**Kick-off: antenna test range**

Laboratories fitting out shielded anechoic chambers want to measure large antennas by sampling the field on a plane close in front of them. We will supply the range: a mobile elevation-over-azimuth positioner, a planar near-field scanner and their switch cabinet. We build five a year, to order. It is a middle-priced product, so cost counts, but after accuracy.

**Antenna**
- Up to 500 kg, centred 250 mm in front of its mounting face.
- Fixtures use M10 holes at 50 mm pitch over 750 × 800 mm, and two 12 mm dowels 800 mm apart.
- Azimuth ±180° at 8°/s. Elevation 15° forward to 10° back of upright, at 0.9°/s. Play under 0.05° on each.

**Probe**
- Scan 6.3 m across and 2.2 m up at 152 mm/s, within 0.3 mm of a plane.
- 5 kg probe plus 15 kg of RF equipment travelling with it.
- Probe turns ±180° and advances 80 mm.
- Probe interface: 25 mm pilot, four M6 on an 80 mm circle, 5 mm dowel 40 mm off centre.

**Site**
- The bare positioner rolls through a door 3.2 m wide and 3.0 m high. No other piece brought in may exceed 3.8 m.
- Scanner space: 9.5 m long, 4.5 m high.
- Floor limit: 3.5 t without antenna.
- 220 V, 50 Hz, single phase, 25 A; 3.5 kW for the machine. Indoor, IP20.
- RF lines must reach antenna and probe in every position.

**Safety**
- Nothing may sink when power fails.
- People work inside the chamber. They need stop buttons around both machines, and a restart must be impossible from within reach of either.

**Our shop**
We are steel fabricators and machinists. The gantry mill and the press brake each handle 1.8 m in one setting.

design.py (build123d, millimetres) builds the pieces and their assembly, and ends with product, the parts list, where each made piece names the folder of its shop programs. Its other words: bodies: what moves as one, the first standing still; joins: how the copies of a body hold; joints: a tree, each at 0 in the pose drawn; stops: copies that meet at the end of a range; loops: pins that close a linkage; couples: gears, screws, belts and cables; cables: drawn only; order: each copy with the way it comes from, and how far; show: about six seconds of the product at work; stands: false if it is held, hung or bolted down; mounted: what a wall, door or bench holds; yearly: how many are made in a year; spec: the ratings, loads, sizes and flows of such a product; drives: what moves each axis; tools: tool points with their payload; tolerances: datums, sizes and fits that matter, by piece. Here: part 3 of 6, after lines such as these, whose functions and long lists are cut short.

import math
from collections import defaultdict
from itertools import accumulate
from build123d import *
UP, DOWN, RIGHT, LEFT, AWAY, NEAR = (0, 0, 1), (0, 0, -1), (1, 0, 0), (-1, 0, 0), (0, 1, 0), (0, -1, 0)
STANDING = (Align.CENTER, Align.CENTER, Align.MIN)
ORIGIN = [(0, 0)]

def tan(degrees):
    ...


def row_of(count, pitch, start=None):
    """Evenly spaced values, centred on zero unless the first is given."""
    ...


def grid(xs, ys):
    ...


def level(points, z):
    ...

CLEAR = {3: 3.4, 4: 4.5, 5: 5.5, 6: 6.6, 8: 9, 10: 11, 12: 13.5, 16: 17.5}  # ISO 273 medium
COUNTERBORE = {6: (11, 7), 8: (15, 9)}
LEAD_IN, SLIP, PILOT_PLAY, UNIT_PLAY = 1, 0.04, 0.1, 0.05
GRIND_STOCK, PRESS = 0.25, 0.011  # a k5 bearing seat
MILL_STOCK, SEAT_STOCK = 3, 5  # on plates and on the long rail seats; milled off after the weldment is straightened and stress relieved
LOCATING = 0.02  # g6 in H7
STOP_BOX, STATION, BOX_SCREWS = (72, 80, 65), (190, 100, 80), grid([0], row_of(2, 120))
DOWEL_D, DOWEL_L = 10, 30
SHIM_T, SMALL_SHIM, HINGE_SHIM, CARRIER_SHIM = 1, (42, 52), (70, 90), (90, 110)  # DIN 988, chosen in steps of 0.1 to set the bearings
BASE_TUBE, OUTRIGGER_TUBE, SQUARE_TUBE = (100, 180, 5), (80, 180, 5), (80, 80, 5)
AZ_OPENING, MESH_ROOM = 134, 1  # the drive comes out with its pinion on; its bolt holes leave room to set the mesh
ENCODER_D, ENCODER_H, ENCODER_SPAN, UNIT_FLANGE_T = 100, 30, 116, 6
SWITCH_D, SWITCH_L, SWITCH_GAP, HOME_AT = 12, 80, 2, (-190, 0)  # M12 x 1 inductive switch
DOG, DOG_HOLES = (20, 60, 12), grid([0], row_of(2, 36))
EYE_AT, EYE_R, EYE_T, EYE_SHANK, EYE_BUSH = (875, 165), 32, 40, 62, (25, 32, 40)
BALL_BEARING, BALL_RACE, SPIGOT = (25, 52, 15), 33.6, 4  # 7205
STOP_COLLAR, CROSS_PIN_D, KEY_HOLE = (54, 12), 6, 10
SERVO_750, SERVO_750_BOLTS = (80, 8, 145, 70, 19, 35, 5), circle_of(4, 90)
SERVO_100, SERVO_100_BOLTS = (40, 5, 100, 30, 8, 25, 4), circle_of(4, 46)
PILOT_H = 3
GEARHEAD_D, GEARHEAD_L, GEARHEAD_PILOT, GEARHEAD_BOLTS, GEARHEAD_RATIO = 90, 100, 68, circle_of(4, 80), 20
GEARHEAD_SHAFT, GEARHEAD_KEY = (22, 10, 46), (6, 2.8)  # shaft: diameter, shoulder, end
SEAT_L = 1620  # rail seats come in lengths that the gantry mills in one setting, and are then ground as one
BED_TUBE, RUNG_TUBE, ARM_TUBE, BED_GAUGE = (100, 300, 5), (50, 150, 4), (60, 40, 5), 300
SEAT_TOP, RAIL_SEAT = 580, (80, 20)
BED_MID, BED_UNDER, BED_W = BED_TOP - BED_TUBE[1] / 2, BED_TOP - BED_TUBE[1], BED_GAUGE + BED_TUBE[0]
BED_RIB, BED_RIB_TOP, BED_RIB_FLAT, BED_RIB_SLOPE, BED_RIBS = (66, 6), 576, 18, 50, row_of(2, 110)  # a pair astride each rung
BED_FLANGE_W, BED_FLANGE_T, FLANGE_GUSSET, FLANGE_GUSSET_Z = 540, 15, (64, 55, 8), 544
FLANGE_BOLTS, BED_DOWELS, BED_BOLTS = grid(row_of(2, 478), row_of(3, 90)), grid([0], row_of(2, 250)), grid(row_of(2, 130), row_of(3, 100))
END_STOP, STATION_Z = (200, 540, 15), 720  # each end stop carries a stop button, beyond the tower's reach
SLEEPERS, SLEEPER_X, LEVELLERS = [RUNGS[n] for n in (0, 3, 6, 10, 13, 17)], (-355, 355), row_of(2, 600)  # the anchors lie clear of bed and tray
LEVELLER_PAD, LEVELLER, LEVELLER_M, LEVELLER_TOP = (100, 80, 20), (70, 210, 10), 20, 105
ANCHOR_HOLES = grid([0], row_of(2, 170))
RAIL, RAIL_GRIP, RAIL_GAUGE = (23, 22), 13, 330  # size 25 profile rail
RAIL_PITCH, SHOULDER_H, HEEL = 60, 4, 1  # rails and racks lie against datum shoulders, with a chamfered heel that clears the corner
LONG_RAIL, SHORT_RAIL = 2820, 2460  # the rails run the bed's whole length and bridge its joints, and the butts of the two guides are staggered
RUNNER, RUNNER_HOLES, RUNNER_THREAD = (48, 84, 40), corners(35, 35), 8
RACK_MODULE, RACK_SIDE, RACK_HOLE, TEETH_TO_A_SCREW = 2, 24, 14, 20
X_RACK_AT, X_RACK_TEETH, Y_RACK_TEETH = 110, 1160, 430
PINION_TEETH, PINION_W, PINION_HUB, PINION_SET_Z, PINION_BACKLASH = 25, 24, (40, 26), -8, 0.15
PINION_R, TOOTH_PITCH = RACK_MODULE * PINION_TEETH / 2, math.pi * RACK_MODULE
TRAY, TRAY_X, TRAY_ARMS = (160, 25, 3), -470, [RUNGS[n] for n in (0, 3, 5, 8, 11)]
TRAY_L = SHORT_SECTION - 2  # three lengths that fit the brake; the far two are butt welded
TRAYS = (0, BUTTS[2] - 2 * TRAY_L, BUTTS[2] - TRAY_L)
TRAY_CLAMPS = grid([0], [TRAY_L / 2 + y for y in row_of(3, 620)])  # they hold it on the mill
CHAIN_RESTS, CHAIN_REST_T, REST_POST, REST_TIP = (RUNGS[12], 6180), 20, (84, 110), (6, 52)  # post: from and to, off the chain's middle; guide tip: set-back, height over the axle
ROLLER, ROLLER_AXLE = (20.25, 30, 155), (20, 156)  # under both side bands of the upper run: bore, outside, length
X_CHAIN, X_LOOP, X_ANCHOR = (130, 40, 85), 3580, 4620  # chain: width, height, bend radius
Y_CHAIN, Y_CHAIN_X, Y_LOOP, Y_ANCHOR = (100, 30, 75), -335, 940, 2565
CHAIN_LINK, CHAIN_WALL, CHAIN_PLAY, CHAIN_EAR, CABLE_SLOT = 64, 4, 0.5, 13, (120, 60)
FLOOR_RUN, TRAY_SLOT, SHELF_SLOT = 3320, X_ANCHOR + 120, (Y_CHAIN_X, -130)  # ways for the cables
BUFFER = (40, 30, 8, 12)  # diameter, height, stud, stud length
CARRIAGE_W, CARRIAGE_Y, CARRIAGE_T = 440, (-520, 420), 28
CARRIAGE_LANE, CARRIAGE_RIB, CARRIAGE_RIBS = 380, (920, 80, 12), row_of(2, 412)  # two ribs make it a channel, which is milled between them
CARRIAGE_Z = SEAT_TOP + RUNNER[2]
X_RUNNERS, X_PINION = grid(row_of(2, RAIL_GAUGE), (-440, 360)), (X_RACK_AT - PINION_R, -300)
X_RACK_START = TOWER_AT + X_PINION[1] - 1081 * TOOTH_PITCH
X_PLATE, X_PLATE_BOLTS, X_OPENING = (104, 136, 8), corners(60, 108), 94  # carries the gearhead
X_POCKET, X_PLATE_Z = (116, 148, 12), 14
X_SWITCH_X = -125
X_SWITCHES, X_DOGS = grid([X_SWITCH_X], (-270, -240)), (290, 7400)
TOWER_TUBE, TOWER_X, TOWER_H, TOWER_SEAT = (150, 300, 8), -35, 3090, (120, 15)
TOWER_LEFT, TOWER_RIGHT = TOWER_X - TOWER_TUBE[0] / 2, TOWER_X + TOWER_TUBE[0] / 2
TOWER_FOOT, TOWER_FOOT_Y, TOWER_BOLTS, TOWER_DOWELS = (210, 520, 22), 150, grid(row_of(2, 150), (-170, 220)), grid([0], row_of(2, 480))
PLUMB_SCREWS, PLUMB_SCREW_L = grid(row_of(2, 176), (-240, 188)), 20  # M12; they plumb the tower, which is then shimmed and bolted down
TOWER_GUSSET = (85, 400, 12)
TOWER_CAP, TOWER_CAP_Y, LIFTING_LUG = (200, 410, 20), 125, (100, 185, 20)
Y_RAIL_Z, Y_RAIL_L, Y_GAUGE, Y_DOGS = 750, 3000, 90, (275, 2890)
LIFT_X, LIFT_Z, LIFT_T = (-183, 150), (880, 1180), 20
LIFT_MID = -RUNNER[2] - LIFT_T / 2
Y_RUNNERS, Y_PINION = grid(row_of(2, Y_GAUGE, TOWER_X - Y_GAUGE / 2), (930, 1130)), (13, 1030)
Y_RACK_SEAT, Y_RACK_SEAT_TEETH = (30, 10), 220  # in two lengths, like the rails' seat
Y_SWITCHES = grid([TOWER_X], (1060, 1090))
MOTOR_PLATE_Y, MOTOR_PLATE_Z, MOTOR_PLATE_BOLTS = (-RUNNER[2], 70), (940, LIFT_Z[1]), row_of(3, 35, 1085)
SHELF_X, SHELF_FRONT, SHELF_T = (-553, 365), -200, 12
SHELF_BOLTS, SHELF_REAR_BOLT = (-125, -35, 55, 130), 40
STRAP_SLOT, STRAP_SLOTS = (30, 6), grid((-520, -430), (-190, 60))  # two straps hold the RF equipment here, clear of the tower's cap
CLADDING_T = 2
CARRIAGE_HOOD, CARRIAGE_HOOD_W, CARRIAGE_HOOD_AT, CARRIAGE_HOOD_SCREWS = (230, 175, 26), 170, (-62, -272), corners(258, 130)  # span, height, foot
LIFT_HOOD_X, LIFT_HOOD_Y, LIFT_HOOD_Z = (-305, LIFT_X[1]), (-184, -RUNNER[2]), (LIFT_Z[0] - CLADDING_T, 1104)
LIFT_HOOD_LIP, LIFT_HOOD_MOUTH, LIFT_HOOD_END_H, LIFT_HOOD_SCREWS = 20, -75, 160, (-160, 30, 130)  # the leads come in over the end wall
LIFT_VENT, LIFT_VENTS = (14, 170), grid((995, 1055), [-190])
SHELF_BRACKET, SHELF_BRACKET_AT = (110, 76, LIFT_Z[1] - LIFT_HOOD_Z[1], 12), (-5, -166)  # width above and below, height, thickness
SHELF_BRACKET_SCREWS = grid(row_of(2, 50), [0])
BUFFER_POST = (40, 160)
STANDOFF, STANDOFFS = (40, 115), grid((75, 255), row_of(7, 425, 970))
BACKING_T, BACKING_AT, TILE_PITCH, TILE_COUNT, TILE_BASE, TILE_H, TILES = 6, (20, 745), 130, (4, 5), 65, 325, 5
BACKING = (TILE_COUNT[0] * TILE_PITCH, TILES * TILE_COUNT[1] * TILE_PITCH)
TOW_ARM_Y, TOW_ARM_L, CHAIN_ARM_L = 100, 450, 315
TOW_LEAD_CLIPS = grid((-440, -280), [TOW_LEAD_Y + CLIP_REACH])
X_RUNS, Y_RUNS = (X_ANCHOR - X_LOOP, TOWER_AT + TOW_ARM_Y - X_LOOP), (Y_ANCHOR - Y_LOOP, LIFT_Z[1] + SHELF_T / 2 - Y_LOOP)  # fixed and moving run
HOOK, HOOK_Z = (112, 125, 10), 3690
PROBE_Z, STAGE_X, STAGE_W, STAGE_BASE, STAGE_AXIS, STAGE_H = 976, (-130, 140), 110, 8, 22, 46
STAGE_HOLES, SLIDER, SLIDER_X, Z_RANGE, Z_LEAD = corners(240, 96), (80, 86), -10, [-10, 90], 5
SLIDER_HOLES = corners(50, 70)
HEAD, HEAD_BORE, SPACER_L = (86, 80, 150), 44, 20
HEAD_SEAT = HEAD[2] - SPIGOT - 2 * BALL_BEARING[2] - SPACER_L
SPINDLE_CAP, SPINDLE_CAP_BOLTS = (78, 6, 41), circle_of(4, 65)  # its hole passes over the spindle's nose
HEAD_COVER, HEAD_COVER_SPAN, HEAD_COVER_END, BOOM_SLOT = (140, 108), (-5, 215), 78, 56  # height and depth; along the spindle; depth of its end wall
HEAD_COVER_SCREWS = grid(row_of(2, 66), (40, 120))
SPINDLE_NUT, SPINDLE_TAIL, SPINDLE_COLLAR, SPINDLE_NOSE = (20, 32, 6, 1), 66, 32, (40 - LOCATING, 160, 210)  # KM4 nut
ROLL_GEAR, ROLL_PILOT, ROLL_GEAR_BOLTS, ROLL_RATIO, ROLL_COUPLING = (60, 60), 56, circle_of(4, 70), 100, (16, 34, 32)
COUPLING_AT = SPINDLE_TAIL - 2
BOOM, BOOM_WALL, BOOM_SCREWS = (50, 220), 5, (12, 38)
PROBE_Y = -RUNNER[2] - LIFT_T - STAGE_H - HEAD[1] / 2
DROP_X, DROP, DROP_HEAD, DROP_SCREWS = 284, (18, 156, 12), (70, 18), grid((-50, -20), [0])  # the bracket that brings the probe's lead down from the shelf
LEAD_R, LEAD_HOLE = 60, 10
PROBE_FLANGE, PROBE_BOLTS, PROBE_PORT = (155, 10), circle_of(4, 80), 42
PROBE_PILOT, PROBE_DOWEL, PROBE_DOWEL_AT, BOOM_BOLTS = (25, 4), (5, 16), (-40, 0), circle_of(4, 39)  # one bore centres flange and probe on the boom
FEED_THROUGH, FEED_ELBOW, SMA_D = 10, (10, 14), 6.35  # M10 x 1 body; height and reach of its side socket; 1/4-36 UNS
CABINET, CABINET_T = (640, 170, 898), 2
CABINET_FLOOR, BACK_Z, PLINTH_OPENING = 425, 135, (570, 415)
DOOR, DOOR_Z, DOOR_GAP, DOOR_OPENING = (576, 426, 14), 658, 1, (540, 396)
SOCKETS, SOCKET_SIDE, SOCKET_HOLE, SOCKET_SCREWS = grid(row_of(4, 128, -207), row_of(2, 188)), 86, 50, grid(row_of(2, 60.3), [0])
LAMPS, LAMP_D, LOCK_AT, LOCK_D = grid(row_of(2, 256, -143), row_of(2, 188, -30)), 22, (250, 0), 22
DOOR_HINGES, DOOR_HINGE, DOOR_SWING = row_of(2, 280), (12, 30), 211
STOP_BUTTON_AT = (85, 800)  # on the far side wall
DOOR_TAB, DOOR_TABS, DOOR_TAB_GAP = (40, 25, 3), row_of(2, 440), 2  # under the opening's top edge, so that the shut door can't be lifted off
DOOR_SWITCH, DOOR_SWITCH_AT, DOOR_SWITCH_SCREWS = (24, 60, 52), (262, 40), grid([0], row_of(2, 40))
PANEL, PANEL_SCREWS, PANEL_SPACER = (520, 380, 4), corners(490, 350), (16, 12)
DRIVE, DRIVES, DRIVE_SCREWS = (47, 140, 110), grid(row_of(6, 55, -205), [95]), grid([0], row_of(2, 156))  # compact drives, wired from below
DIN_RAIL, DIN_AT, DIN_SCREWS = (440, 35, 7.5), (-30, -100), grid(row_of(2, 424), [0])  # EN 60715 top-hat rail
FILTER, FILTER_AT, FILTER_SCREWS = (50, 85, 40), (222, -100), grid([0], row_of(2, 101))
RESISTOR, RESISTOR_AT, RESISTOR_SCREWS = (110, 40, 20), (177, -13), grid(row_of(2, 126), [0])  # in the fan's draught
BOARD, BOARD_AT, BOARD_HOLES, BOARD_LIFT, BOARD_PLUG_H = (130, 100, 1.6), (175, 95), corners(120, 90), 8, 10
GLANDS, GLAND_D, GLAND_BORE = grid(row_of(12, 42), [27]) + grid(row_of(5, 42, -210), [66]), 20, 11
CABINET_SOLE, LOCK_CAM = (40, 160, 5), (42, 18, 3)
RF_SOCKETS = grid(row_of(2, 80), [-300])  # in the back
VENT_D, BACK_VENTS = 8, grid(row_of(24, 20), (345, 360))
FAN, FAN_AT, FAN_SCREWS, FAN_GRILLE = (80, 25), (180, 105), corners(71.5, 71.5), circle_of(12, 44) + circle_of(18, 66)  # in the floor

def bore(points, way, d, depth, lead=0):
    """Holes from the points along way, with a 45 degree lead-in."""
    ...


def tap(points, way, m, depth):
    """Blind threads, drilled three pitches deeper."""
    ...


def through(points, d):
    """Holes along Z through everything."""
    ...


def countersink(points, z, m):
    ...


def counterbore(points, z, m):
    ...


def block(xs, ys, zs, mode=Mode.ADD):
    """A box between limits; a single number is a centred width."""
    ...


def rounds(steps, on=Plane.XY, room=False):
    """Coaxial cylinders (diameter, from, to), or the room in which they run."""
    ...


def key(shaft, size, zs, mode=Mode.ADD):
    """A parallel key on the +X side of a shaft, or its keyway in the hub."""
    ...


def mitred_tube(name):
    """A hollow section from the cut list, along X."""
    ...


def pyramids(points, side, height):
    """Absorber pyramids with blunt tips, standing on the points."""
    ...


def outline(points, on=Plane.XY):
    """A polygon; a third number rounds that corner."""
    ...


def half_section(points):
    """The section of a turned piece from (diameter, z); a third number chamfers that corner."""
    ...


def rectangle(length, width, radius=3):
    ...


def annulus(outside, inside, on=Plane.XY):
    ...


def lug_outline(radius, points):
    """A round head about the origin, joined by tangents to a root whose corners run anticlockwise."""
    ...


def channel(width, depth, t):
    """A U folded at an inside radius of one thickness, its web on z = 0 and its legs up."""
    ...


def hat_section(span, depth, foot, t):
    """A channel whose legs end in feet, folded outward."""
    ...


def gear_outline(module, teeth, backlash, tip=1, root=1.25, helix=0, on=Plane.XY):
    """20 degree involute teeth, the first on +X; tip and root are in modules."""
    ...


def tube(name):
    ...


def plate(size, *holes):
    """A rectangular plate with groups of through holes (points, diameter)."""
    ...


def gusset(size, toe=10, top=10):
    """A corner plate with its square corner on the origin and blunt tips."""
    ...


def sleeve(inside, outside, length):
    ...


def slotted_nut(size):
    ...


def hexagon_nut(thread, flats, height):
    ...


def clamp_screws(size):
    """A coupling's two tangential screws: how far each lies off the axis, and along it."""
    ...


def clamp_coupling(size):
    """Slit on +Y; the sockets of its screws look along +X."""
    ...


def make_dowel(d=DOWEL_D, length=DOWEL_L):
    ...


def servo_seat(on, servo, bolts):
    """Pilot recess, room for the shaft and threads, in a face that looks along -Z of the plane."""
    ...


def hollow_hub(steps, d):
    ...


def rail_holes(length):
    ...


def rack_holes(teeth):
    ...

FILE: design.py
def make_bed_flange():
    """Joins two sections; its ears stand out on both sides and take the bolts."""
    half, seat, top = BED_FLANGE_W / 2, (BED_GAUGE + RAIL_SEAT[0]) / 2 + 1, BED_RIB_TOP - BED_MID
    side = [(half, -BED_TUBE[1] / 2), (half, top, 8), (seat, top), (seat, BED_TUBE[1] / 2)]
    with BuildPart() as part:
        extrude(outline(side + [(-p[0], *p[1:]) for p in side[::-1]]), BED_FLANGE_T)
        through(FLANGE_BOLTS, CLEAR[16])
        through(BED_DOWELS, DOWEL_D)
    return part.part


def make_flange_gusset():
    return gusset(FLANGE_GUSSET)


def make_bed_end_plate():
    return plate((BED_W, BED_TUBE[1], BED_FLANGE_T), (BED_BOLTS, CLEAR[16]))


def make_sleeper():
    with BuildPart() as part:
        mitred_tube("sleeper")
        bore([(x - SLEEPER_X[0], 0, -BASE_TUBE[1] / 2) for x in LEVELLERS], UP, LEVELLER_M + 4, BASE_TUBE[2])
    return part.part


def make_leveller_pad():
    return plate(LEVELLER_PAD, (ORIGIN, LEVELLER_M))


LEVELLER_PIVOT, LEVELLER_HEX = [(30, 6, 14), (LEVELLER_M, 14, 22)], (24, 22, 34)


def make_leveller():
    """The foot is anchored first; its captive stud still turns."""
    with BuildPart() as part:
        extrude(rectangle(*LEVELLER[:2], 20), LEVELLER[2])
        rounds([(50, 0, 20)])
        rounds(LEVELLER_PIVOT, room=True)
        through(ANCHOR_HOLES, CLEAR[10])
    return part.part


def make_leveller_stud():
    flats, low, high = LEVELLER_HEX
    with BuildPart() as part:
        with BuildSketch(Plane.XY.offset(low)):
            RegularPolygon(flats / 2, 6, major_radius=False)
        extrude(amount=high - low)
        rounds([*LEVELLER_PIVOT, (LEVELLER_M, high, LEVELLER_TOP)])
    return part.part


RAIL_OFFSET, RACK_OFFSET = (RAIL_GAUGE - BED_GAUGE) / 2, X_RACK_AT - BED_GAUGE / 2
RACK_BACK = RACK_SIDE - RACK_MODULE
REAR_SHOULDERS = [(RAIL[0] / 2 - RAIL_OFFSET, 10)]
RACK_SHOULDERS = [(RACK_OFFSET + RACK_BACK, RAIL_OFFSET - RAIL[0] / 2)]
TOWER_SHOULDERS = [((RAIL[0] - Y_GAUGE) / 2, -22), (22, (Y_GAUGE - RAIL[0]) / 2)]
TOWER_RACK_SHOULDERS = [(RACK_BACK - Y_RACK_SEAT[0] / 2, Y_RACK_SEAT[0] / 2)]


def rail_seat(size, length, shoulders, m6, m5=()):
    """A machined flat along Y with datum shoulders, tapped for rails, rack and switch dogs."""
    with BuildPart() as part:
        block(size[0], (0, length), (0, size[1]))
        for across in shoulders:
            block(across, (0, length), (0, size[1] + SHOULDER_H))
        through(m6, 6)
        if m5:
            through(m5, 5)
    return part.part


def on_seat(n, x, start, holes):
    """Those of a row of holes along the bed that fall on the nth length of seat."""
    return grid([x], [y for y in (start + at - n * SEAT_L for at in holes) if 0 < y < SEAT_L])


def make_rear_seat():
    dogs = grid([X_SWITCH_X + BED_GAUGE / 2], [at % SEAT_L + y for at in X_DOGS for _, y in DOG_HOLES])
    return rail_seat(RAIL_SEAT, SEAT_L, REAR_SHOULDERS, grid([-RAIL_OFFSET], rail_holes(SEAT_L)), dogs)


def rack_seat(n):
    rack = on_seat(n, RACK_OFFSET + RACK_HOLE, X_RACK_START, rack_holes(X_RACK_TEETH))
    return rail_seat(RAIL_SEAT, SEAT_L, RACK_SHOULDERS, grid([RAIL_OFFSET], rail_holes(SEAT_L)) + rack)


def make_near_rack_seat():
    return rack_seat(0)


def make_second_rack_seat():
    return rack_seat(1)


def make_third_rack_seat():
    return rack_seat(2)


def make_fourth_rack_seat():
    return rack_seat(3)


def make_far_rack_seat():
    return rack_seat(4)


def rail_section(play=0):
    half, top = RAIL[0] / 2 + play, RAIL[1] + play
    side = [(half - HEEL, 0), (half, HEEL), (half, 6), (half - 3, 9), (half - 3, 13 - play), (half, 16 - play), (half, top)]
    return outline(side + [(-x, z) for x, z in side[::-1]], Plane.XZ)


def rail(length):
    with BuildPart() as part:
        extrude(rail_section(), length, dir=AWAY)
        through(grid([0], rail_holes(length)), 7)
        bore(level(grid([0], rail_holes(length)), RAIL[1]), DOWN, COUNTERBORE[6][0], RAIL[1] - RAIL_GRIP)
    return part.part


def make_bed_rail():
    return rail(LONG_RAIL)


def make_short_bed_rail():
    return rail(SHORT_RAIL)


def make_tower_rail():
    return rail(Y_RAIL_L)


def make_runner():
    width, length, height = RUNNER
    with BuildPart() as part:
        block(width, length - 26, (5.5, height))
        block(width - 2, length, (6, height - 2))  # end caps with wipers
        extrude(rail_section(UNIT_PLAY), length, both=True, mode=Mode.SUBTRACT)
        bore(level(RUNNER_HOLES, height), DOWN, 6, RUNNER_THREAD)
    return part.part


def rack(teeth):
    """Along Y from the middle of a gap; the pitch line is x = 0 and the teeth point to -X."""
    tip, root, back = RACK_MODULE, 1.25 * RACK_MODULE, RACK_SIDE - RACK_MODULE
    land, gap = TOOTH_PITCH / 4 - tip * tan(20), TOOTH_PITCH / 4 + root * tan(20)
    flanks = [(x, middle + y) for middle in row_of(teeth, TOOTH_PITCH, TOOTH_PITCH / 2) for x, y in ((root, -gap), (-tip, -land), (-tip, land), (root, gap))]
    length, holes = teeth * TOOTH_PITCH, grid([RACK_HOLE], rack_holes(teeth))
    with BuildPart() as part:
        extrude(Face(Wire.make_polygon([(root, 0), *flanks, (root, length), (back, length), (back, 0)])), RACK_SIDE, dir=UP, clean=False)
        extrude(outline([(back - HEEL, 0), (back, 0), (back, HEEL)], Plane.XZ), length, dir=AWAY, clean=False, mode=Mode.SUBTRACT)
        with Locations(*level(holes, RACK_SIDE)):
            CounterBoreHole(7 / 2, COUNTERBORE[6][0] / 2, COUNTERBORE[6][1], RACK_SIDE)
    return part.part


def make_bed_rack():
    return rack(X_RACK_TEETH)


def make_tower_rack():
    return rack(Y_RACK_TEETH)


def make_end_stop():
    width, height, t = END_STOP
    low = -BED_TUBE[1] / 2
    with BuildPart() as part:
        extrude(outline([(-width / 2, low, 5), (width / 2, low, 5), (width / 2, low + height, 30), (-width / 2, low + height, 30)]), t)
        through(BED_BOLTS, CLEAR[16])
        through([(0, CARRIAGE_Z + CARRIAGE_T / 2 - BED_MID)], BUFFER[2])
        through(around((0, STATION_Z - BED_MID), BOX_SCREWS), 5)
    return part.part


def make_buffer():
    d, height, m, stud = BUFFER
    with BuildPart() as part:
        revolve(half_section([(0, -stud), (m, -stud, 0.5), (m, 0), (d, 0), (d, height, 3), (0, height)]), Axis.Z)
    return part.part


def make_tray_arm():
    return tube("tray arm")


def make_plain_chain_tray():
    with BuildPart() as part:
        extrude(channel(*TRAY), TRAY_L, dir=AWAY)
        through(TRAY_CLAMPS, CLEAR[6])
    return part.part


def make_chain_tray():
    """The last length: the chain's fixed end is screwed down in it, in front of the slot that the cables come up through."""
    with BuildPart() as part:
        add(make_plain_chain_tray())
        extrude(Pos(0, TRAY_SLOT - TRAYS[-1]) * rectangle(*CABLE_SLOT, 10), TRAY[2], mode=Mode.SUBTRACT)
        through(chain_screws(X_CHAIN, X_ANCHOR - TRAYS[-1], -1), CLEAR[5])
    return part.part


ROLLER_Z = TRAY[2] + 2 * X_CHAIN[2] - CHAIN_PLAY - ROLLER[1] / 2


def make_chain_rest():
    """An arm from the bed's side and a post beside the chain, whose tip stands up past the roller as a guide."""
    (inner, outer), (back, rise), root = REST_POST, REST_TIP, -TRAY_X - BED_W / 2
    under, top = -ARM_TUBE[1], ROLLER_Z + rise
    with BuildPart() as part:
        extrude(outline([(root, under), (root, 0), (outer, 0, 10), (outer, ROLLER_Z - 15), (outer + back, ROLLER_Z), (outer + back, top, 10),
                         (inner + back, top, 10), (inner, ROLLER_Z + 20), (inner, under, 10)]), CHAIN_REST_T)
    return part.part


def make_roller_axle():
    d, length = ROLLER_AXLE
    with BuildPart() as part:
        Cylinder(d / 2, length, align=STANDING)
        tap(level(ORIGIN, length), DOWN, 8, 16)
    return part.part


def make_chain_roller():
    inside, outside, length = ROLLER
    with BuildPart() as part:
        extrude(annulus(outside, inside), length)
    return part.part


def chain_screws(size, at, side):
    """The fixed end is screwed inside the side bands (side -1), the moving end by ears outside them (side 1)."""
    return grid(row_of(2, size[0] + 2 * side * CHAIN_EAR), [at])


def energy_chain(size, fixed, moving):
    """Two side bands with cross bars; the loop turns about X and both runs go along +Y to their screws, the fixed one below."""
    width, height, radius = size
    outer, inner = radius + height / 2, radius - height / 2
    with BuildPart() as part:
        with BuildSketch(Plane.YZ):
            add(annulus(2 * outer, 2 * inner))
            Rectangle(2 * outer, 2 * outer, align=(Align.MIN, Align.CENTER), mode=Mode.SUBTRACT)
            for z, run in ((-radius, fixed), (radius, moving)):
                with Locations((0, z)):
                    Rectangle(run + CHAIN_LINK / 4, height, align=(Align.MIN, Align.CENTER))
        extrude(amount=width / 2, both=True)
        block(width - 4 * CHAIN_WALL, (-2 * outer, max(fixed, moving) + CHAIN_LINK), 4 * outer, Mode.SUBTRACT)
        bars = [Pos(0, run - y, side * r) for side, run in ((-1, fixed), (1, moving)) for y in row_of(round(run / CHAIN_LINK), CHAIN_LINK, 0)
                for r in (outer - CHAIN_WALL / 2, inner + CHAIN_WALL / 2)[:1 + bool(y % (2 * CHAIN_LINK))]]
        bars += [Rot(angle, 0, 0) * Pos(0, 0, outer - CHAIN_WALL) for angle in row_of(5, 36, 18)]
        with Locations(*bars):
            Box(width - 4 * CHAIN_WALL, CHAIN_LINK / 2, CHAIN_WALL)
        bore(level(chain_screws(size, fixed, -1), 0), DOWN, CLEAR[5], outer)
    return part.part


def chain_end(size, moving):
    """The bracket that straddles the last link of the moving run."""
    width, height, radius = size
    seat, along = radius + height / 2 + CHAIN_PLAY, (moving - CHAIN_LINK / 4, moving + CHAIN_LINK / 4)
    with BuildPart() as part:
        block(width + 2 * CHAIN_WALL, along, (radius - CHAIN_WALL, seat))
        block(width + 2 * CHAIN_PLAY, along, (0, seat), Mode.SUBTRACT)
        block(width + 3.5 * CHAIN_EAR, along, (seat, seat - CHAIN_PLAY + CHAIN_WALL))
        bore(level(chain_screws(size, moving, 1), seat), UP, CLEAR[5], CHAIN_WALL)
    return part.part


def make_bed_chain_end():
    return chain_end(X_CHAIN, X_RUNS[1])


def make_tower_chain_end():
    return chain_end(Y_CHAIN, Y_RUNS[1])


def make_bed_chain():
    return energy_chain(X_CHAIN, *X_RUNS)


def make_tower_chain():
    return energy_chain(Y_CHAIN, *Y_RUNS)


# ================================================================ tower and carriages
def runner_bolts(runners):
    return [(x + u, y + v) for x, y in runners for u, v in RUNNER_HOLES]


def around(centre, points):
    return [(centre[0] + x, centre[1] + y) for x, y in points]


def make_carriage_plate():
    (near, far), half = CARRIAGE_Y, CARRIAGE_W / 2
    with BuildPart() as part:
        extrude(outline([(-half, near, 10), (half, near, 10), (half, far, 10), (-half, far, 10)]), CARRIAGE_T + MILL_STOCK)
        block(CARRIAGE_LANE, CARRIAGE_Y, (CARRIAGE_T, CARRIAGE_T + MILL_STOCK), Mode.SUBTRACT)
        extrude(Pos(*X_PINION, X_PLATE_Z) * rectangle(*X_POCKET), CARRIAGE_T, mode=Mode.SUBTRACT)
        through(runner_bolts(X_RUNNERS), CLEAR[6])
        through([X_PINION], X_OPENING)
        through(around(X_PINION, X_PLATE_BOLTS), 8)
        through(around((TOWER_X, TOWER_FOOT_Y), TOWER_BOLTS), 16)
        through(around((TOWER_X, TOWER_FOOT_Y), TOWER_DOWELS), DOWEL_D)
        through(X_SWITCHES, SWITCH_D)
        tap(level(around(CARRIAGE_HOOD_AT, [p[::-1] for p in CARRIAGE_HOOD_SCREWS]), CARRIAGE_T), DOWN, 5, 10)
    return part.part


def make_carriage_rib():
    length, height, t = CARRIAGE_RIB
    side = [(length / 2, 0), (length / 2, 25), (length / 2 - 120, height)]
    with BuildPart() as part:
        extrude(outline(side + [(-x, y) for x, y in side[::-1]]), t)
    return part.part


def make_carriage_hood():
    """Covers the limit switches and their leads, under the lift."""
    with BuildPart() as part:
        extrude(hat_section(*CARRIAGE_HOOD, CLADDING_T), CARRIAGE_HOOD_W / 2, both=True)
        through(CARRIAGE_HOOD_SCREWS, CLEAR[6])
    return part.part

def make_gearhead_plate():
    return plate(X_PLATE, (ORIGIN, GEARHEAD_PILOT + 0.6), (GEARHEAD_BOLTS, CLEAR[6]), (X_PLATE_BOLTS, CLEAR[8] + MESH_ROOM))


GEARHEAD_INPUT = [(32, 5 - GEARHEAD_L, -35), (44, -58, -50)]
GEARHEAD_OUTPUT = [(52, -49, -25), (30, -25, GEARHEAD_SHAFT[1])]


def make_gearhead():
    side = SERVO_750[0]
    with BuildPart() as part:
        rounds([(GEARHEAD_D, 25 - GEARHEAD_L, 0), (GEARHEAD_PILOT - PILOT_PLAY, 0, PILOT_H)])
        block(side, side, (-GEARHEAD_L, 25 - GEARHEAD_L))
        bore(level(GEARHEAD_BOLTS, 0), DOWN, 6, 12)
        servo_seat(Plane.XY.offset(-GEARHEAD_L), SERVO_750, SERVO_750_BOLTS)
        rounds(GEARHEAD_INPUT + GEARHEAD_OUTPUT, room=True)
    return part.part


def make_gearhead_input():
    return hollow_hub(GEARHEAD_INPUT, SERVO_750[4])


def make_gearhead_output():
    d, _, length = GEARHEAD_SHAFT
    with BuildPart() as part:
        rounds([*GEARHEAD_OUTPUT, (d - SLIP, 0, length)])
        key(d, GEARHEAD_KEY, (length - 30, length - 2))
        rounds(GEARHEAD_INPUT, room=True)
    return part.part


def make_rack_pinion():
    hub, hub_l = PINION_HUB
    with BuildPart() as part:
        extrude(gear_outline(RACK_MODULE, PINION_TEETH, PINION_BACKLASH), PINION_W)
        rounds([(hub, -hub_l, 0)])
        bore(level(ORIGIN, -hub_l), UP, GEARHEAD_SHAFT[0], hub_l + PINION_W, 0.5)
        key(GEARHEAD_SHAFT[0], GEARHEAD_KEY, (-hub_l, PINION_W), Mode.SUBTRACT)
        bore([(-hub / 2, 0, PINION_SET_Z)], RIGHT, 6, hub / 2)
    return part.part


def make_tower_foot():
    return plate(TOWER_FOOT, (TOWER_BOLTS, CLEAR[16]), (TOWER_DOWELS, DOWEL_D), (PLUMB_SCREWS, 12))


def make_tower_column():
    return tube("tower column")


def make_tower_rack_seat():
    return rail_seat(Y_RACK_SEAT, Y_RACK_SEAT_TEETH * TOOTH_PITCH, TOWER_RACK_SHOULDERS, grid([RACK_HOLE - Y_RACK_SEAT[0] / 2], rack_holes(Y_RACK_SEAT_TEETH)))


def make_tower_seat():
    length = Y_RAIL_L // 2
    return rail_seat(TOWER_SEAT, length, TOWER_SHOULDERS, grid(row_of(2, Y_GAUGE), rail_holes(length)), [(0, at % length + y) for at in Y_DOGS for _, y in DOG_HOLES])


def make_tower_gusset():
    return gusset(TOWER_GUSSET)


def make_tower_cap():
    return plate(TOWER_CAP, ([(0, LIFT_MID - TOWER_CAP_Y)], BUFFER[2]))


def make_lifting_lug():
    width, height, t = LIFTING_LUG
    with BuildPart() as part:
        extrude(lug_outline(EYE_R, [(-width / 2, EYE_R - height), (width / 2, EYE_R - height)]), t)
        through(ORIGIN, 24)
    return part.part


def make_cable_hook():
    length, height, t = HOOK
    with BuildPart() as part:
        extrude(outline([(0, 0), (length, 0, 5), (length, height, 3), (length - 18, height, 3), (length - 18, 55, 8), (0, 55)]), t)
    return part.part


def chain_bracket(name, middle, screws):
    with BuildPart() as part:
        mitred_tube(name)
        bore([(TOWER_LEFT - middle + x, 0, -ARM_TUBE[1] / 2) for x, _ in screws], UP, 5, ARM_TUBE[2])
    return part.part


def make_tow_arm():
    arm = chain_bracket("tow arm", TRAY_X, chain_screws(X_CHAIN, 0, 1))
    with BuildPart() as part:
        add(arm)
        bore([(TOWER_LEFT - x, TOW_ARM_Y - y, ARM_TUBE[1] / 2) for x, y in TOW_LEAD_CLIPS], DOWN, 5, ARM_TUBE[2])
    return part.part


def make_chain_arm():
    return chain_bracket("chain arm", Y_CHAIN_X, chain_screws(Y_CHAIN, 0, -1))


def tapped_post(size, m):
    d, length = size
    with BuildPart() as part:
        revolve(half_section([(0, 0), (d, 0, LEAD_IN), (d, length, LEAD_IN), (0, length)]), Axis.Z)
        tap(level(ORIGIN, length), DOWN, m, 2 * m + 2)
    return part.part


def make_buffer_post():
    return tapped_post(BUFFER_POST, BUFFER[2])


def make_absorber_post():
    return tapped_post(STANDOFF, 6)


BACKING_HOLES = [(y - BACKING_AT[0] - BACKING[0] / 2, z - BACKING_AT[1] - BACKING[1] / 2) for y, z in STANDOFFS]


def make_absorber_backing():
    with BuildPart() as part:
        extrude(rectangle(*BACKING), BACKING_T)
        countersink(BACKING_HOLES, BACKING_T, 6)
    return part.part


def make_tower_absorber():
    across, along = TILE_COUNT
    with BuildPart() as part:
        Box(across * TILE_PITCH, along * TILE_PITCH - 1, TILE_BASE, align=STANDING)
        pyramids(level(grid(row_of(across, TILE_PITCH), row_of(along, TILE_PITCH)), TILE_BASE), TILE_PITCH, TILE_H)
    return part.part


def make_lift_plate():
    """y is the height above the floor; z = 0 lies on the runners."""
    with BuildPart() as part:
        block(LIFT_X, LIFT_Z, (0, LIFT_T))
        counterbore(runner_bolts(Y_RUNNERS), LIFT_T, 6)
        counterbore(grid([LIFT_X[0] + LIFT_T / 2], MOTOR_PLATE_BOLTS), LIFT_T, 8)
        through(around((0, PROBE_Z), STAGE_HOLES), 6)
        through(Y_SWITCHES, SWITCH_D)
        tap([(x, LIFT_Z[1], LIFT_T / 2) for x in SHELF_BOLTS], NEAR, 6, 16)
        tap([(x, LIFT_Z[0], LIFT_T / 2) for x in LIFT_HOOD_SCREWS], AWAY, 5, 10)
    return part.part


def make_motor_plate():
    """z = 0 carries the gearhead."""
    with BuildPart() as part:
        block(MOTOR_PLATE_Y, MOTOR_PLATE_Z, (0, LIFT_T))
        bore(level([Y_PINION], 0), UP, GEARHEAD_PILOT, LIFT_T, 0.5)
        through(around(Y_PINION, GEARHEAD_BOLTS), CLEAR[6])
        tap([(MOTOR_PLATE_Y[0], z, LIFT_T / 2) for z in MOTOR_PLATE_BOLTS], RIGHT, 8, 17)
        tap([(SHELF_REAR_BOLT, MOTOR_PLATE_Z[1], LIFT_T / 2)], NEAR, 6, 16)
    return part.part


SHELF_HOLES = grid(SHELF_BOLTS, [LIFT_MID]) + [(LIFT_X[0] + LIFT_T / 2, SHELF_REAR_BOLT)]
SHELF_HANGERS = around(SHELF_BRACKET_AT, SHELF_BRACKET_SCREWS), around((DROP_X, PROBE_Y), DROP_SCREWS)


def make_shelf():
    (left, right), (edge, rear), notch = SHELF_X, MOTOR_PLATE_Y, LIFT_X[0] + LIFT_T
    with BuildPart() as part:
        extrude(outline([(left, SHELF_FRONT, 10), (right, SHELF_FRONT, 10), (right, edge, 10), (notch, edge, 6), (notch, rear, 3), (left, rear, 10)]), SHELF_T)
        through(SHELF_HOLES, CLEAR[6])
        through(sum(SHELF_HANGERS, []), CLEAR[5])
        extrude(Pos(*SHELF_SLOT) * rectangle(*CABLE_SLOT, 10), SHELF_T, mode=Mode.SUBTRACT)
        for p in STRAP_SLOTS:
            extrude(Pos(*p) * rectangle(*STRAP_SLOT, 2), SHELF_T, mode=Mode.SUBTRACT)
        tap([(Y_CHAIN_X + x, rear, SHELF_T / 2) for x, _ in chain_screws(Y_CHAIN, 0, 1)], NEAR, 5, 14)
    return part.part


def make_lift_hood():
    """Floor, front and roof round the probe's drives. The front lies on z = 0, x is the height above the floor, and the head runs in its mouth."""
    (left, right), (front, rear), (low, high), t = LIFT_HOOD_X, LIFT_HOOD_Y, LIFT_HOOD_Z, CLADDING_T
    middle, depth, screws = (low + high) / 2, rear - front, LIFT_MID - front
    with BuildPart() as part:
        extrude(Pos(middle, left) * channel(high - low, depth, t), right - left, dir=AWAY)
        block((high - t, high), LIFT_HOOD_X, (depth - LIFT_T - 1, depth), Mode.SUBTRACT)
        extrude(Pos(middle, right) * rectangle(high - low - 2 * LIFT_HOOD_LIP, 2 * (right - LIFT_HOOD_MOUTH), 6), t, mode=Mode.SUBTRACT)
        for p in LIFT_VENTS:
            extrude(Pos(*p) * rectangle(*LIFT_VENT, 5), t, mode=Mode.SUBTRACT)
        extrude(Plane.YZ.offset(low) * Pos(TOWER_X, screws) * rectangle(BUFFER[0] + 10, BUFFER[0] + 10, 6), t, mode=Mode.SUBTRACT)
        bore([(low, x, screws) for x in LIFT_HOOD_SCREWS], RIGHT, CLEAR[5], t)
        bore([(high, x, y - front) for x, y in SHELF_HANGERS[0]], LEFT, CLEAR[5], t)
    return part.part


def make_lift_hood_end():
    return plate((LIFT_HOOD_Y[1] - LIFT_HOOD_Y[0] - CLADDING_T, LIFT_HOOD_END_H, CLADDING_T))


def make_shelf_bracket():
    """Ties the hood's roof to the shelf."""
    above, below, height, t = SHELF_BRACKET
    with BuildPart() as part:
        extrude(outline([(-below / 2, 0), (below / 2, 0), (above / 2, height), (-above / 2, height)]), t)
        for y, way in ((0, AWAY), (height, NEAR)):
            tap([(x, y, t / 2) for x, _ in SHELF_BRACKET_SCREWS], way, 5, 10)
    return part.part


def make_drop_bracket():
    """Hangs from y = 0; the probe's lead passes through its foot."""
    (width, length, t), (reach, head) = DROP, DROP_HEAD
    half = width / 2
    with BuildPart() as part:
        extrude(outline([(half, 0), (half - reach, 0), (half - reach, -head, 3), (-half, -head, 6), (-half, -length, 6), (half, -length, 6)]), t)
        tap([(x, 0, t / 2) for x, _ in DROP_SCREWS], NEAR, 5, 10)
        through([(0, PROBE_Z + LEAD_R - LIFT_Z[1])], LEAD_HOLE)
    return part.part


# ================================================================ probe stages
STAGE_INPUT = Plane((STAGE_X[0], 0, STAGE_AXIS), x_dir=AWAY, z_dir=RIGHT)
STAGE_SCREW = [(16, 6, STAGE_X[1] - STAGE_X[0] - 6), (26, 40, 50)]
STAGE_WAY = (SLIDER_X - SLIDER[0] / 2 + Z_RANGE[0], SLIDER_X + SLIDER[0] / 2 + Z_RANGE[1])


def slider_section(play=0):
    side = [(20 + play, STAGE_BASE + 1 - play), (20 + play, 16 - play), (24 + play, 20), (20 + play, 24 + play), (20 + play, STAGE_H)]
    return outline(side + [(-y, z) for y, z in side[::-1]], Plane.YZ)


def make_stage_body():
    with BuildPart() as part:
        block(STAGE_X, STAGE_W, (0, STAGE_BASE))
        block(STAGE_X, 70, (0, STAGE_H - 3))
        block(STAGE_WAY, 70, (STAGE_H - 15, STAGE_H), Mode.SUBTRACT)
        extrude(Pos(STAGE_WAY[0], 0) * slider_section(UNIT_PLAY), STAGE_WAY[1] - STAGE_WAY[0], mode=Mode.SUBTRACT)
        through(STAGE_HOLES, CLEAR[6])
        servo_seat(STAGE_INPUT, SERVO_100, SERVO_100_BOLTS)
        rounds(STAGE_SCREW, STAGE_INPUT, room=True)
    return part.part


def make_stage_screw():
    with BuildPart() as part:
        rounds(STAGE_SCREW, STAGE_INPUT)
        bore([STAGE_INPUT.origin], RIGHT, SERVO_100[4], SERVO_100[5] + 1)
    return part.part


def make_stage_slider():
    length, width = SLIDER
    with BuildPart() as part:
        extrude(Pos(SLIDER_X, 0) * slider_section(), length / 2, both=True)
        block((SLIDER_X - length / 2, SLIDER_X + length / 2), width, (STAGE_H - 14, STAGE_H))
        through(around((SLIDER_X, 0), SLIDER_HOLES), 6)
        rounds(STAGE_SCREW[:1], STAGE_INPUT, room=True)
    return part.part


def make_spindle_housing():
    """z along the spindle; the -Y face lies on the slider."""
    width, depth, length = HEAD
    with BuildPart() as part:
        Box(width, depth, length, align=STANDING)
        through(ORIGIN, HEAD_BORE)
        bore(level(ORIGIN, 0), UP, ROLL_PILOT, PILOT_H + 1, 0.5)
        bore(level(ORIGIN, length), DOWN, BALL_BEARING[1], length - HEAD_SEAT, LEAD_IN)
        tap(level(SPINDLE_CAP_BOLTS, length), DOWN, 5, 13)
        tap([(x, depth / 2, z) for x, z in HEAD_COVER_SCREWS], NEAR, 5, 10)
        tap(level(ROLL_GEAR_BOLTS, 0), UP, 5, 13)
        for d, deep in ((CLEAR[6], depth), (COUNTERBORE[6][0], depth / 2)):
            bore([(y, depth / 2, SLIDER[0] / 2 + x) for x, y in SLIDER_HOLES], NEAR, d, deep)
        bore([(-off, depth / 2, COUPLING_AT - ROLL_COUPLING[2] / 2 + z) for off, z in clamp_screws(ROLL_COUPLING)], NEAR, KEY_HOLE, depth / 2)  # in line with the coupling's screws
    return part.part


def make_spindle_spacer():
    return sleeve(HEAD_BORE, BALL_BEARING[1] - 2 * PILOT_PLAY, SPACER_L)


def make_spindle_cap():
    (d, t, hole), spigot = SPINDLE_CAP, BALL_BEARING[1] - PILOT_PLAY
    with BuildPart() as part:
        revolve(half_section([(hole, -1), (HEAD_BORE, -1), (HEAD_BORE, SHIM_T - SPIGOT), (spigot, SHIM_T - SPIGOT, 0.5), (spigot, 0), (d, 0), (d, t, LEAD_IN), (hole, t)]), Axis.Z)
        through(SPINDLE_CAP_BOLTS, CLEAR[5])
    return part.part


def make_head_cover():
    """A box over spindle and slider: its face lies on z = 0, y runs along the spindle, and the end wall is slotted for the boom."""
    (height, depth), (start, end), t = HEAD_COVER, HEAD_COVER_SPAN, CLADDING_T
    relief, axis = 3 * t, HEAD[1] / 2 + t
    with BuildPart() as part:
        extrude(Pos(0, start) * channel(height, depth, t), end - start - relief, dir=AWAY)
        extrude(outline([(start, 0), (end, 0, 2 * t), (end, HEAD_COVER_END), (end - t, HEAD_COVER_END), (end - t, t, t), (start, t)], Plane.YZ), height / 2 - relief, both=True)
        bore([(0, end, axis)], NEAR, BOOM_SLOT, t)
        block(BOOM_SLOT, (end - t, end), (axis, HEAD_COVER_END), Mode.SUBTRACT)
        through(HEAD_COVER_SCREWS, CLEAR[5])
    return part.part


SPINDLE_THREAD = (HEAD_SEAT - 10, HEAD_SEAT - 1)


def make_spindle():
    tail, thread, journal, (nose, start, end) = ROLL_COUPLING[0], SPINDLE_NUT[0], BALL_BEARING[0] + PRESS, SPINDLE_NOSE
    (first, last), shoulder = SPINDLE_THREAD, HEAD[2] - SPIGOT
    with BuildPart() as part:
        revolve(half_section([(0, SPINDLE_TAIL), (tail, SPINDLE_TAIL, 0.5), (tail, first), (thread, first, LEAD_IN), (thread, last), (thread - 1.6, last),
                              (thread - 1.6, last + 3), (journal, last + 3, LEAD_IN), (journal, shoulder), (SPINDLE_COLLAR, shoulder), (SPINDLE_COLLAR, start),
                              (nose, start, 0.5), (nose, end, LEAD_IN), (0, end)]), Axis.Z)
        tap([(0, nose / 2, start + z) for z in BOOM_SCREWS], NEAR, 6, 14)
    return part.part


def make_spindle_locknut():
    return slotted_nut(SPINDLE_NUT)


def make_spindle_coupling():
    return clamp_coupling(ROLL_COUPLING)


ROLL_INPUT = [(16, 5 - ROLL_GEAR[1], -28), (28, -34, -14)]
ROLL_OUTPUT = [(36, -27, -8), (ROLL_COUPLING[0], -8, SPINDLE_TAIL - 3)]


def make_wave_gear():
    side, length = ROLL_GEAR
    with BuildPart() as part:
        extrude(rectangle(side, side), -UNIT_FLANGE_T)
        rounds([(side - 6, -length, 0), (ROLL_PILOT - PILOT_PLAY, 0, PILOT_H)])
        through(ROLL_GEAR_BOLTS, CLEAR[5])
        servo_seat(Plane.XY.offset(-length), SERVO_100, SERVO_100_BOLTS)
        rounds(ROLL_INPUT + ROLL_OUTPUT, room=True)
    return part.part


def make_wave_gear_input():
    return hollow_hub(ROLL_INPUT, SERVO_100[4])


def make_wave_gear_output():
    with BuildPart() as part:
        rounds(ROLL_OUTPUT)
        rounds(ROLL_INPUT, room=True)
    return part.part


def make_probe_boom():
    """Turned from bar: a socket for the spindle's nose, and a spigot for the flange."""
    (d, length), (pilot, pilot_h) = BOOM, PROBE_PILOT
    socket, floor = d - 2 * BOOM_WALL, SPINDLE_NOSE[2] - SPINDLE_NOSE[1]
    with BuildPart() as part:
        revolve(half_section([(0, floor), (socket, floor), (socket, 0, 0.5), (d, 0, 0.5), (d, length), (pilot - LOCATING, length), (pilot - LOCATING, length + pilot_h, 0.5),
                              (0, length + pilot_h)]), Axis.Z)
        bore([(0, d / 2, z) for z in BOOM_SCREWS], NEAR, CLEAR[6], d / 2)
        tap(level(BOOM_BOLTS, length), DOWN, 5, 13)
    return part.part


def make_probe_flange():
    (d, t), pilot = PROBE_FLANGE, PROBE_PILOT[0]
    with BuildPart() as part:
        revolve(half_section([(pilot, 0, 0.5), (d, 0, 0.5), (d, t, 0.5), (pilot, t, 0.5)]), Axis.Z)
        countersink(BOOM_BOLTS, t, 5)
        through(PROBE_BOLTS, 6)
        through([PROBE_DOWEL_AT], PROBE_DOWEL[0])
        through([(PROBE_PORT, 0)], FEED_THROUGH)
    return part.part


def make_probe_dowel():
    return make_dowel(*PROBE_DOWEL)


def make_probe_socket():
    """Screwed into the flange from behind: an SMA socket to the side for the lead, and one to the front for the probe."""
    height, reach = FEED_ELBOW
    with BuildPart() as part:
        add(hexagon_nut(SMA_D, 14, 4))
        rounds([(FEED_THROUGH, -PROBE_FLANGE[1], reach), (SMA_D, -PROBE_FLANGE[1] - 7, 0)])
        rounds([(SMA_D, 0, reach)], Plane((0, 0, height), z_dir=AWAY))
    return part.part


# ================================================================ cabinet
def make_cabinet_shell():
    """Front and sides in one fold: the front lies on z = 0 and y is the height."""
    width, depth, height = CABINET
    with BuildPart() as part:
        extrude(channel(width, depth, CABINET_T), height, dir=AWAY)
        extrude(Pos(0, DOOR_Z) * rectangle(*DOOR_OPENING), CABINET_T, mode=Mode.SUBTRACT)
        extrude(rectangle(PLINTH_OPENING[0], 2 * PLINTH_OPENING[1]), CABINET_T, mode=Mode.SUBTRACT)
        bore([(width / 2, STOP_BUTTON_AT[1], STOP_BUTTON_AT[0])], LEFT, LAMP_D + 0.5, CABINET_T)
    return part.part


def make_cabinet_back():
    return plate((CABINET[0] - 2 * CABINET_T, CABINET[2] - BACK_Z, CABINET_T), (BACK_VENTS, VENT_D), (RF_SOCKETS, GLAND_D + 0.5))


def make_cabinet_roof():
    return plate((*CABINET[:2], CABINET_T))


def make_cabinet_floor():
    width, depth, _ = CABINET
    holes = (GLANDS, GLAND_D + 0.5), (around(FAN_AT, FAN_SCREWS) + around(DOOR_SWITCH_AT, DOOR_SWITCH_SCREWS), CLEAR[4]), (around(FAN_AT, FAN_GRILLE), VENT_D)
    return plate((width - 2 * CABINET_T, depth - 2 * CABINET_T, CABINET_T), *[(around((0, -depth / 2), points), d) for points, d in holes])


def make_fan():
    side, depth = FAN
    with BuildPart() as part:
        extrude(rectangle(side, side, 4), depth)
        through(ORIGIN, side - 4)
        rounds([(32, 0, depth)])
        with PolarLocations(0, 2, angular_range=180):
            Box(side - 2, 4, 3, align=STANDING)
        through(FAN_SCREWS, CLEAR[4])
    return part.part


def make_cabinet_sole():
    return plate(CABINET_SOLE, (grid([0], row_of(2, 110)), CLEAR[10]))


def make_cabinet_door():
    """A shallow tray, its face on z = 0; x is mirrored as seen from the front."""
    (width, height, depth), t = DOOR, CABINET_T
    relief = 3 * t

    def seen(points):
        return [(-x, y) for x, y in points]

    with BuildPart() as part:
        extrude(channel(width, depth, t), height / 2 - relief, both=True)
        extrude(Rot(0, 0, 90) * channel(height, depth, t), width / 2 - relief, both=True)
        through(seen(SOCKETS), SOCKET_HOLE)
        through(seen([p for at in SOCKETS for p in around(at, SOCKET_SCREWS)]), CLEAR[4])
        through(seen(LAMPS + [LOCK_AT]), LAMP_D + 0.5)
    return part.part


def make_door_tab():
    return plate(DOOR_TAB)


def make_door_switch():
    width, length, height = DOOR_SWITCH
    with BuildPart() as part:
        extrude(rectangle(width, length), height)
        rounds([(8, 0, DOOR_SWITCH_AT[1] + DOOR[2] + DOOR_GAP - CABINET_T - UNIT_PLAY)], Plane((0, 0, height - 8), z_dir=NEAR))
        bore(level(DOOR_SWITCH_SCREWS, 0), UP, 4, 10)
    return part.part


HINGE_PINTLE = [(6, -1, 20)]


def make_door_hinge():
    d, length = DOOR_HINGE
    with BuildPart() as part:
        rounds([(d, -length, 0), *HINGE_PINTLE])
        block(6, (0, DOOR[2] + DOOR_GAP), (-length, -1))
    return part.part


def make_door_hinge_leaf():
    d, length = DOOR_HINGE
    with BuildPart() as part:
        rounds([(d, 0, length)])
        block((2, d / 2 + 1), (0, DOOR[2] - 2), (1, length))
        rounds(HINGE_PINTLE, room=True)
    return part.part


def make_socket():
    """An 86 mm mains outlet under a sprung lid."""
    with BuildPart() as part:
        extrude(rectangle(SOCKET_SIDE, SOCKET_SIDE, 4), 4)
        extrude(Pos(0, 6) * rectangle(SOCKET_SIDE - 4, SOCKET_SIDE - 16, 5), 14)
        chamfer(part.edges().group_by(Axis.Z)[-1], 2)
        rounds([(SOCKET_HOLE - 2, -26, 0)])
        through(SOCKET_SCREWS, CLEAR[4])
        bore(level(SOCKET_SCREWS, 4), UP, 8.5, 10)
    return part.part


def make_lamp():
    with BuildPart() as part:
        revolve(half_section([(0, -36), (LAMP_D - 3, -36), (LAMP_D - 3, -16), (LAMP_D, -16), (LAMP_D, 0), (29, 0), (29, 5), (26, 5), (26, 16, 5), (0, 16)]), Axis.Z)
    return part.part


def make_stop_button():
    with BuildPart() as part:
        revolve(half_section([(0, -30), (LAMP_D - 3, -30), (LAMP_D - 3, -16), (LAMP_D, -16), (LAMP_D, 0), (30, 0), (30, 10), (20, 10), (20, 18), (40, 18), (40, 30, 5), (0, 30)]), Axis.Z)
    return part.part


def make_panel_nut():
    return hexagon_nut(LAMP_D, 27, 5)


LOCK_BARREL = [(12, -DOOR[2] - DOOR_GAP - CABINET_T - 3, 8), (16, -6, -2)]


def make_lock():
    with BuildPart() as part:
        revolve(half_section([(0, -14), (LOCK_D, -14), (LOCK_D, 0), (28, 0), (28, 5, 2), (0, 5)]), Axis.Z)
        rounds(LOCK_BARREL, room=True)
    return part.part


def make_lock_barrel():
    with BuildPart() as part:
        rounds([(LOCK_BARREL[0][0], LOCK_BARREL[0][1] + LOCK_CAM[2], 8), LOCK_BARREL[1]])
        block(8, 8, (LOCK_BARREL[0][1] + 0.2, 0))
        block(7, 7, (6, 13))  # square for the key
        bore(level(ORIGIN, LOCK_BARREL[0][1]), UP, 5, 12)
    return part.part


def make_lock_cam():
    length, width, t = LOCK_CAM
    with BuildPart() as part:
        extrude(Pos((length - width) / 2, 0) * rectangle(length, width, 5), t)
        block(8.2, 8.2, (0, t), Mode.SUBTRACT)
    return part.part


def make_panel_spacer():
    d, length = PANEL_SPACER
    with BuildPart() as part:
        revolve(half_section([(6, 0), (d, 0, 0.5), (d, length, 0.5), (6, length)]), Axis.Z)
    return part.part


def make_mounting_panel():
    m4 = [p for at in DRIVES for p in around(at, DRIVE_SCREWS)] + around(DIN_AT, DIN_SCREWS) + around(FILTER_AT, FILTER_SCREWS) + around(RESISTOR_AT, RESISTOR_SCREWS)
    return plate(PANEL, (PANEL_SCREWS, CLEAR[6]), (m4, 4), (around(BOARD_AT, BOARD_HOLES), 3))


def footed_case(size, screws):
    """An electrical unit on a back plate with two fixing lugs."""
    width, height, depth = size
    with BuildPart() as part:
        extrude(rectangle(width, 2 * screws[1][1] + 14), 4)
        Box(width, height, depth - 10, align=STANDING)
        with Locations(*grid([0], row_of(3, height / 3))):
            Box(width / 2, height / 4, depth, align=STANDING)  # keyed plugs
        through(screws, CLEAR[4])
    return part.part


def make_servo_drive():
    return footed_case(DRIVE, DRIVE_SCREWS)


def make_mains_filter():
    return footed_case(FILTER, FILTER_SCREWS)


def make_braking_resistor():
    with BuildPart() as part:
        extrude(rectangle(2 * RESISTOR_SCREWS[1][0] + 14, RESISTOR[1]), 4)
        Box(*RESISTOR, align=STANDING)
        through(RESISTOR_SCREWS, CLEAR[4])
    return part.part


def make_din_rail():
    length, width, height = DIN_RAIL
    side = [(13.5, 0), (13.5, height - 1), (width / 2, height - 1), (width / 2, height), (12.5, height), (12.5, 1)]
    with BuildPart() as part:
        extrude(outline(side + [(-y, z) for y, z in side[::-1]], Plane.YZ), length / 2, both=True)
        through(DIN_SCREWS, CLEAR[4])
    return part.part


def din_module(width, height, depth):
    """A module whose sprung foot clips over the top-hat rail; z = 0 is the rail's face."""
    with BuildPart() as part:
        block(width, height, (-4, depth - 20))
        block(width, 45, (0, depth))
        block(width, DIN_RAIL[1], (-1, 0), Mode.SUBTRACT)
        block(width, DIN_RAIL[1] - 1, (-4, 0), Mode.SUBTRACT)
    return part.part


def make_board_post():
    with BuildPart() as part:
        with BuildSketch():
            RegularPolygon(2.75, 6, major_radius=False)
        extrude(amount=BOARD_LIFT)
        rounds([(3, -5, 0)])
        bore(level(ORIGIN, BOARD_LIFT), DOWN, 3, 6)
    return part.part


def make_interface_board():
    return plate(BOARD, (BOARD_HOLES, 3.2))


def make_gland():
    with BuildPart() as part:
        add(hexagon_nut(GLAND_BORE, 24, 6))
        revolve(half_section([(GLAND_BORE, -9), (GLAND_D, -9), (GLAND_D, 3), (23, 3), (23, 24, 3), (GLAND_BORE, 24)]), Axis.Z)
    return part.part


def make_rf_socket():
    with BuildPart() as part:
        add(hexagon_nut(8, 24, 4))
        rounds([(GLAND_D, -14, 0), (16, -34, 18)])  # type N, 5/8-24 UNEF, at both ends
    return part.part


def make_gland_nut():
    return hexagon_nut(GLAND_D, 24, 5)


# ================================================================ putting it together
PLACES, BODIES, JOINS = defaultdict(list), defaultdict(list, ground=[]), []
JOINTS, COUPLES = [], []
SCREW_STANDARDS = {"Cap screw": "ISO4762", "Hex bolt": "ISO4017", "Sunk screw": "ISO10642", "Button screw": "ISO7380", "Set screw": "ISO4026"}
TRAVELS = {
    40: ("Nut M", "Gland", "Panel nut", "Ball knob", "Door hinge", "Lock cam", "Board post", "Switch dog", "Dowel", "Conduit bush", "Earth stud", "Toothed washer", "Switch nut", "Fan",
         "Base socket", "Base plug", "Sensor plug", "Tether post", "Door switch", "Wheel key"),
    120: ("Limit switch", "leveller", "Eye pin"),
    700: ("Levelling screw", "drum", "jack core", "Jack screw", "Jack yoke", "guard", "azimuth drive", "azimuth encoder", "slip ring", "Slip ring hanger", "Rotary joint"),
}
HERE = Location()


def travel(copy):
    """How far a copy or group moves into its place."""
    piece = copy[1:] if copy.startswith("@") else copy.rpartition("-")[0]
    if piece.startswith(tuple(SCREW_STANDARDS)):
        return int(piece.rpartition("x")[2]) + 2
    return next((far for far, pieces in TRAVELS.items() if piece.startswith(pieces)), 200)


def pose(at, z=UP, x=None):
    return Plane(at, x_dir=x or (AWAY if z in (LEFT, RIGHT) else RIGHT), z_dir=z).location


def lifted(z):
    return Pos(0, 0, z)


class Bench:
    """A sub-assembly. It places copies in its frame, and notes their body, their joins and the order in which they go on."""

    def __init__(self, name, frame, body, steps=None):
        self.name, self.frame, self.body, self.steps = name, frame, body, [] if steps is None else steps

    def at(self, place=HERE, body=None):
        return Bench(self.name, self.frame * place, body or self.body, self.steps)

    def aside(self, name, place=HERE, body=None):
        return Bench(name, self.frame * place, body or self.body)

    def point(self, p=(0, 0, 0)):
        return [round(v, 4) for v in (self.frame * Pos(*p)).position]

    def way(self, direction=UP):
        return [round(v, 7) for v in (self.frame * Pos(*direction)).position - self.frame.position]

    def copy(self, piece, place, body):
        PLACES[piece].append(self.frame * place)
        BODIES[body].append(f"{piece}-{len(PLACES[piece])}")
        return BODIES[body][-1]

    def step(self, names, way, **more):
        self.steps.append({"put": names, "from": self.way(way), "travel": travel(names[0]), **more} if self.steps else {"put": names})
        return names

    def onward(self, *moves, first=None):
        """The last step's way goes on round a corner."""
        last = self.steps[-1]
        way, far = last.pop("from"), last.pop("travel")
        last["path"] = [[(first or far) * v for v in way], *map(self.way, moves)]

    def put(self, piece, places=(HERE,), way=UP, **joins):
        names = self.step([self.copy(piece, place, self.body) for place in places], way)
        JOINS.extend([name, other, kind] for kind, others in joins.items() for other in others for name in names)
        return names

    def unit(self, parts, place=HERE, way=UP):
        """The parts (piece, body) of one bought unit."""
        return self.step([self.copy(piece, place, body or self.body) for piece, body in parts], way)

    def screws(self, piece, points, z, way=UP):
        return self.put(piece, [pose(p, way) for p in level(points, z)], way)

    def take(self, other, way=UP):
        self.steps.append({"group": other.name, "steps": other.steps})
        self.step(["@" + other.name], way)

    def joint(self, name, kind, moves=None, at=(0, 0, 0), axis=UP, **more):
        JOINTS.append({"name": name, "type": kind, "on": self.body, "moves": moves or name, "at": self.point(at), "axis": self.way(axis), **more})


def join(a, b, kind):
    JOINS.append([a, b, kind])


def couple(follows, drive, ratio, between, **more):
    COUPLES.append({"follows": follows, "drive": drive, "ratio": ratio, "between": between, **more})


def fit_servo(seat, rotor_body, gripped_by, small=False, screw=None):
    name, size, bolts = ("Small servo", SERVO_100, SERVO_100_BOLTS) if small else ("Servo", SERVO_750, SERVO_750_BOLTS)
    _, rotor = seat.unit([(name, None), (name + " rotor", rotor_body)], way=DOWN)
    seat.screws(screw or ("Cap screw M4x12" if small else "Cap screw M5x20"), bolts, -size[1], DOWN)
    join(rotor, gripped_by, "clamp")


def fit_bearing(bench, name, turning, place=HERE, way=UP):
    return bench.unit([(name + " inner", turning), (name + " outer", None)], place, way)
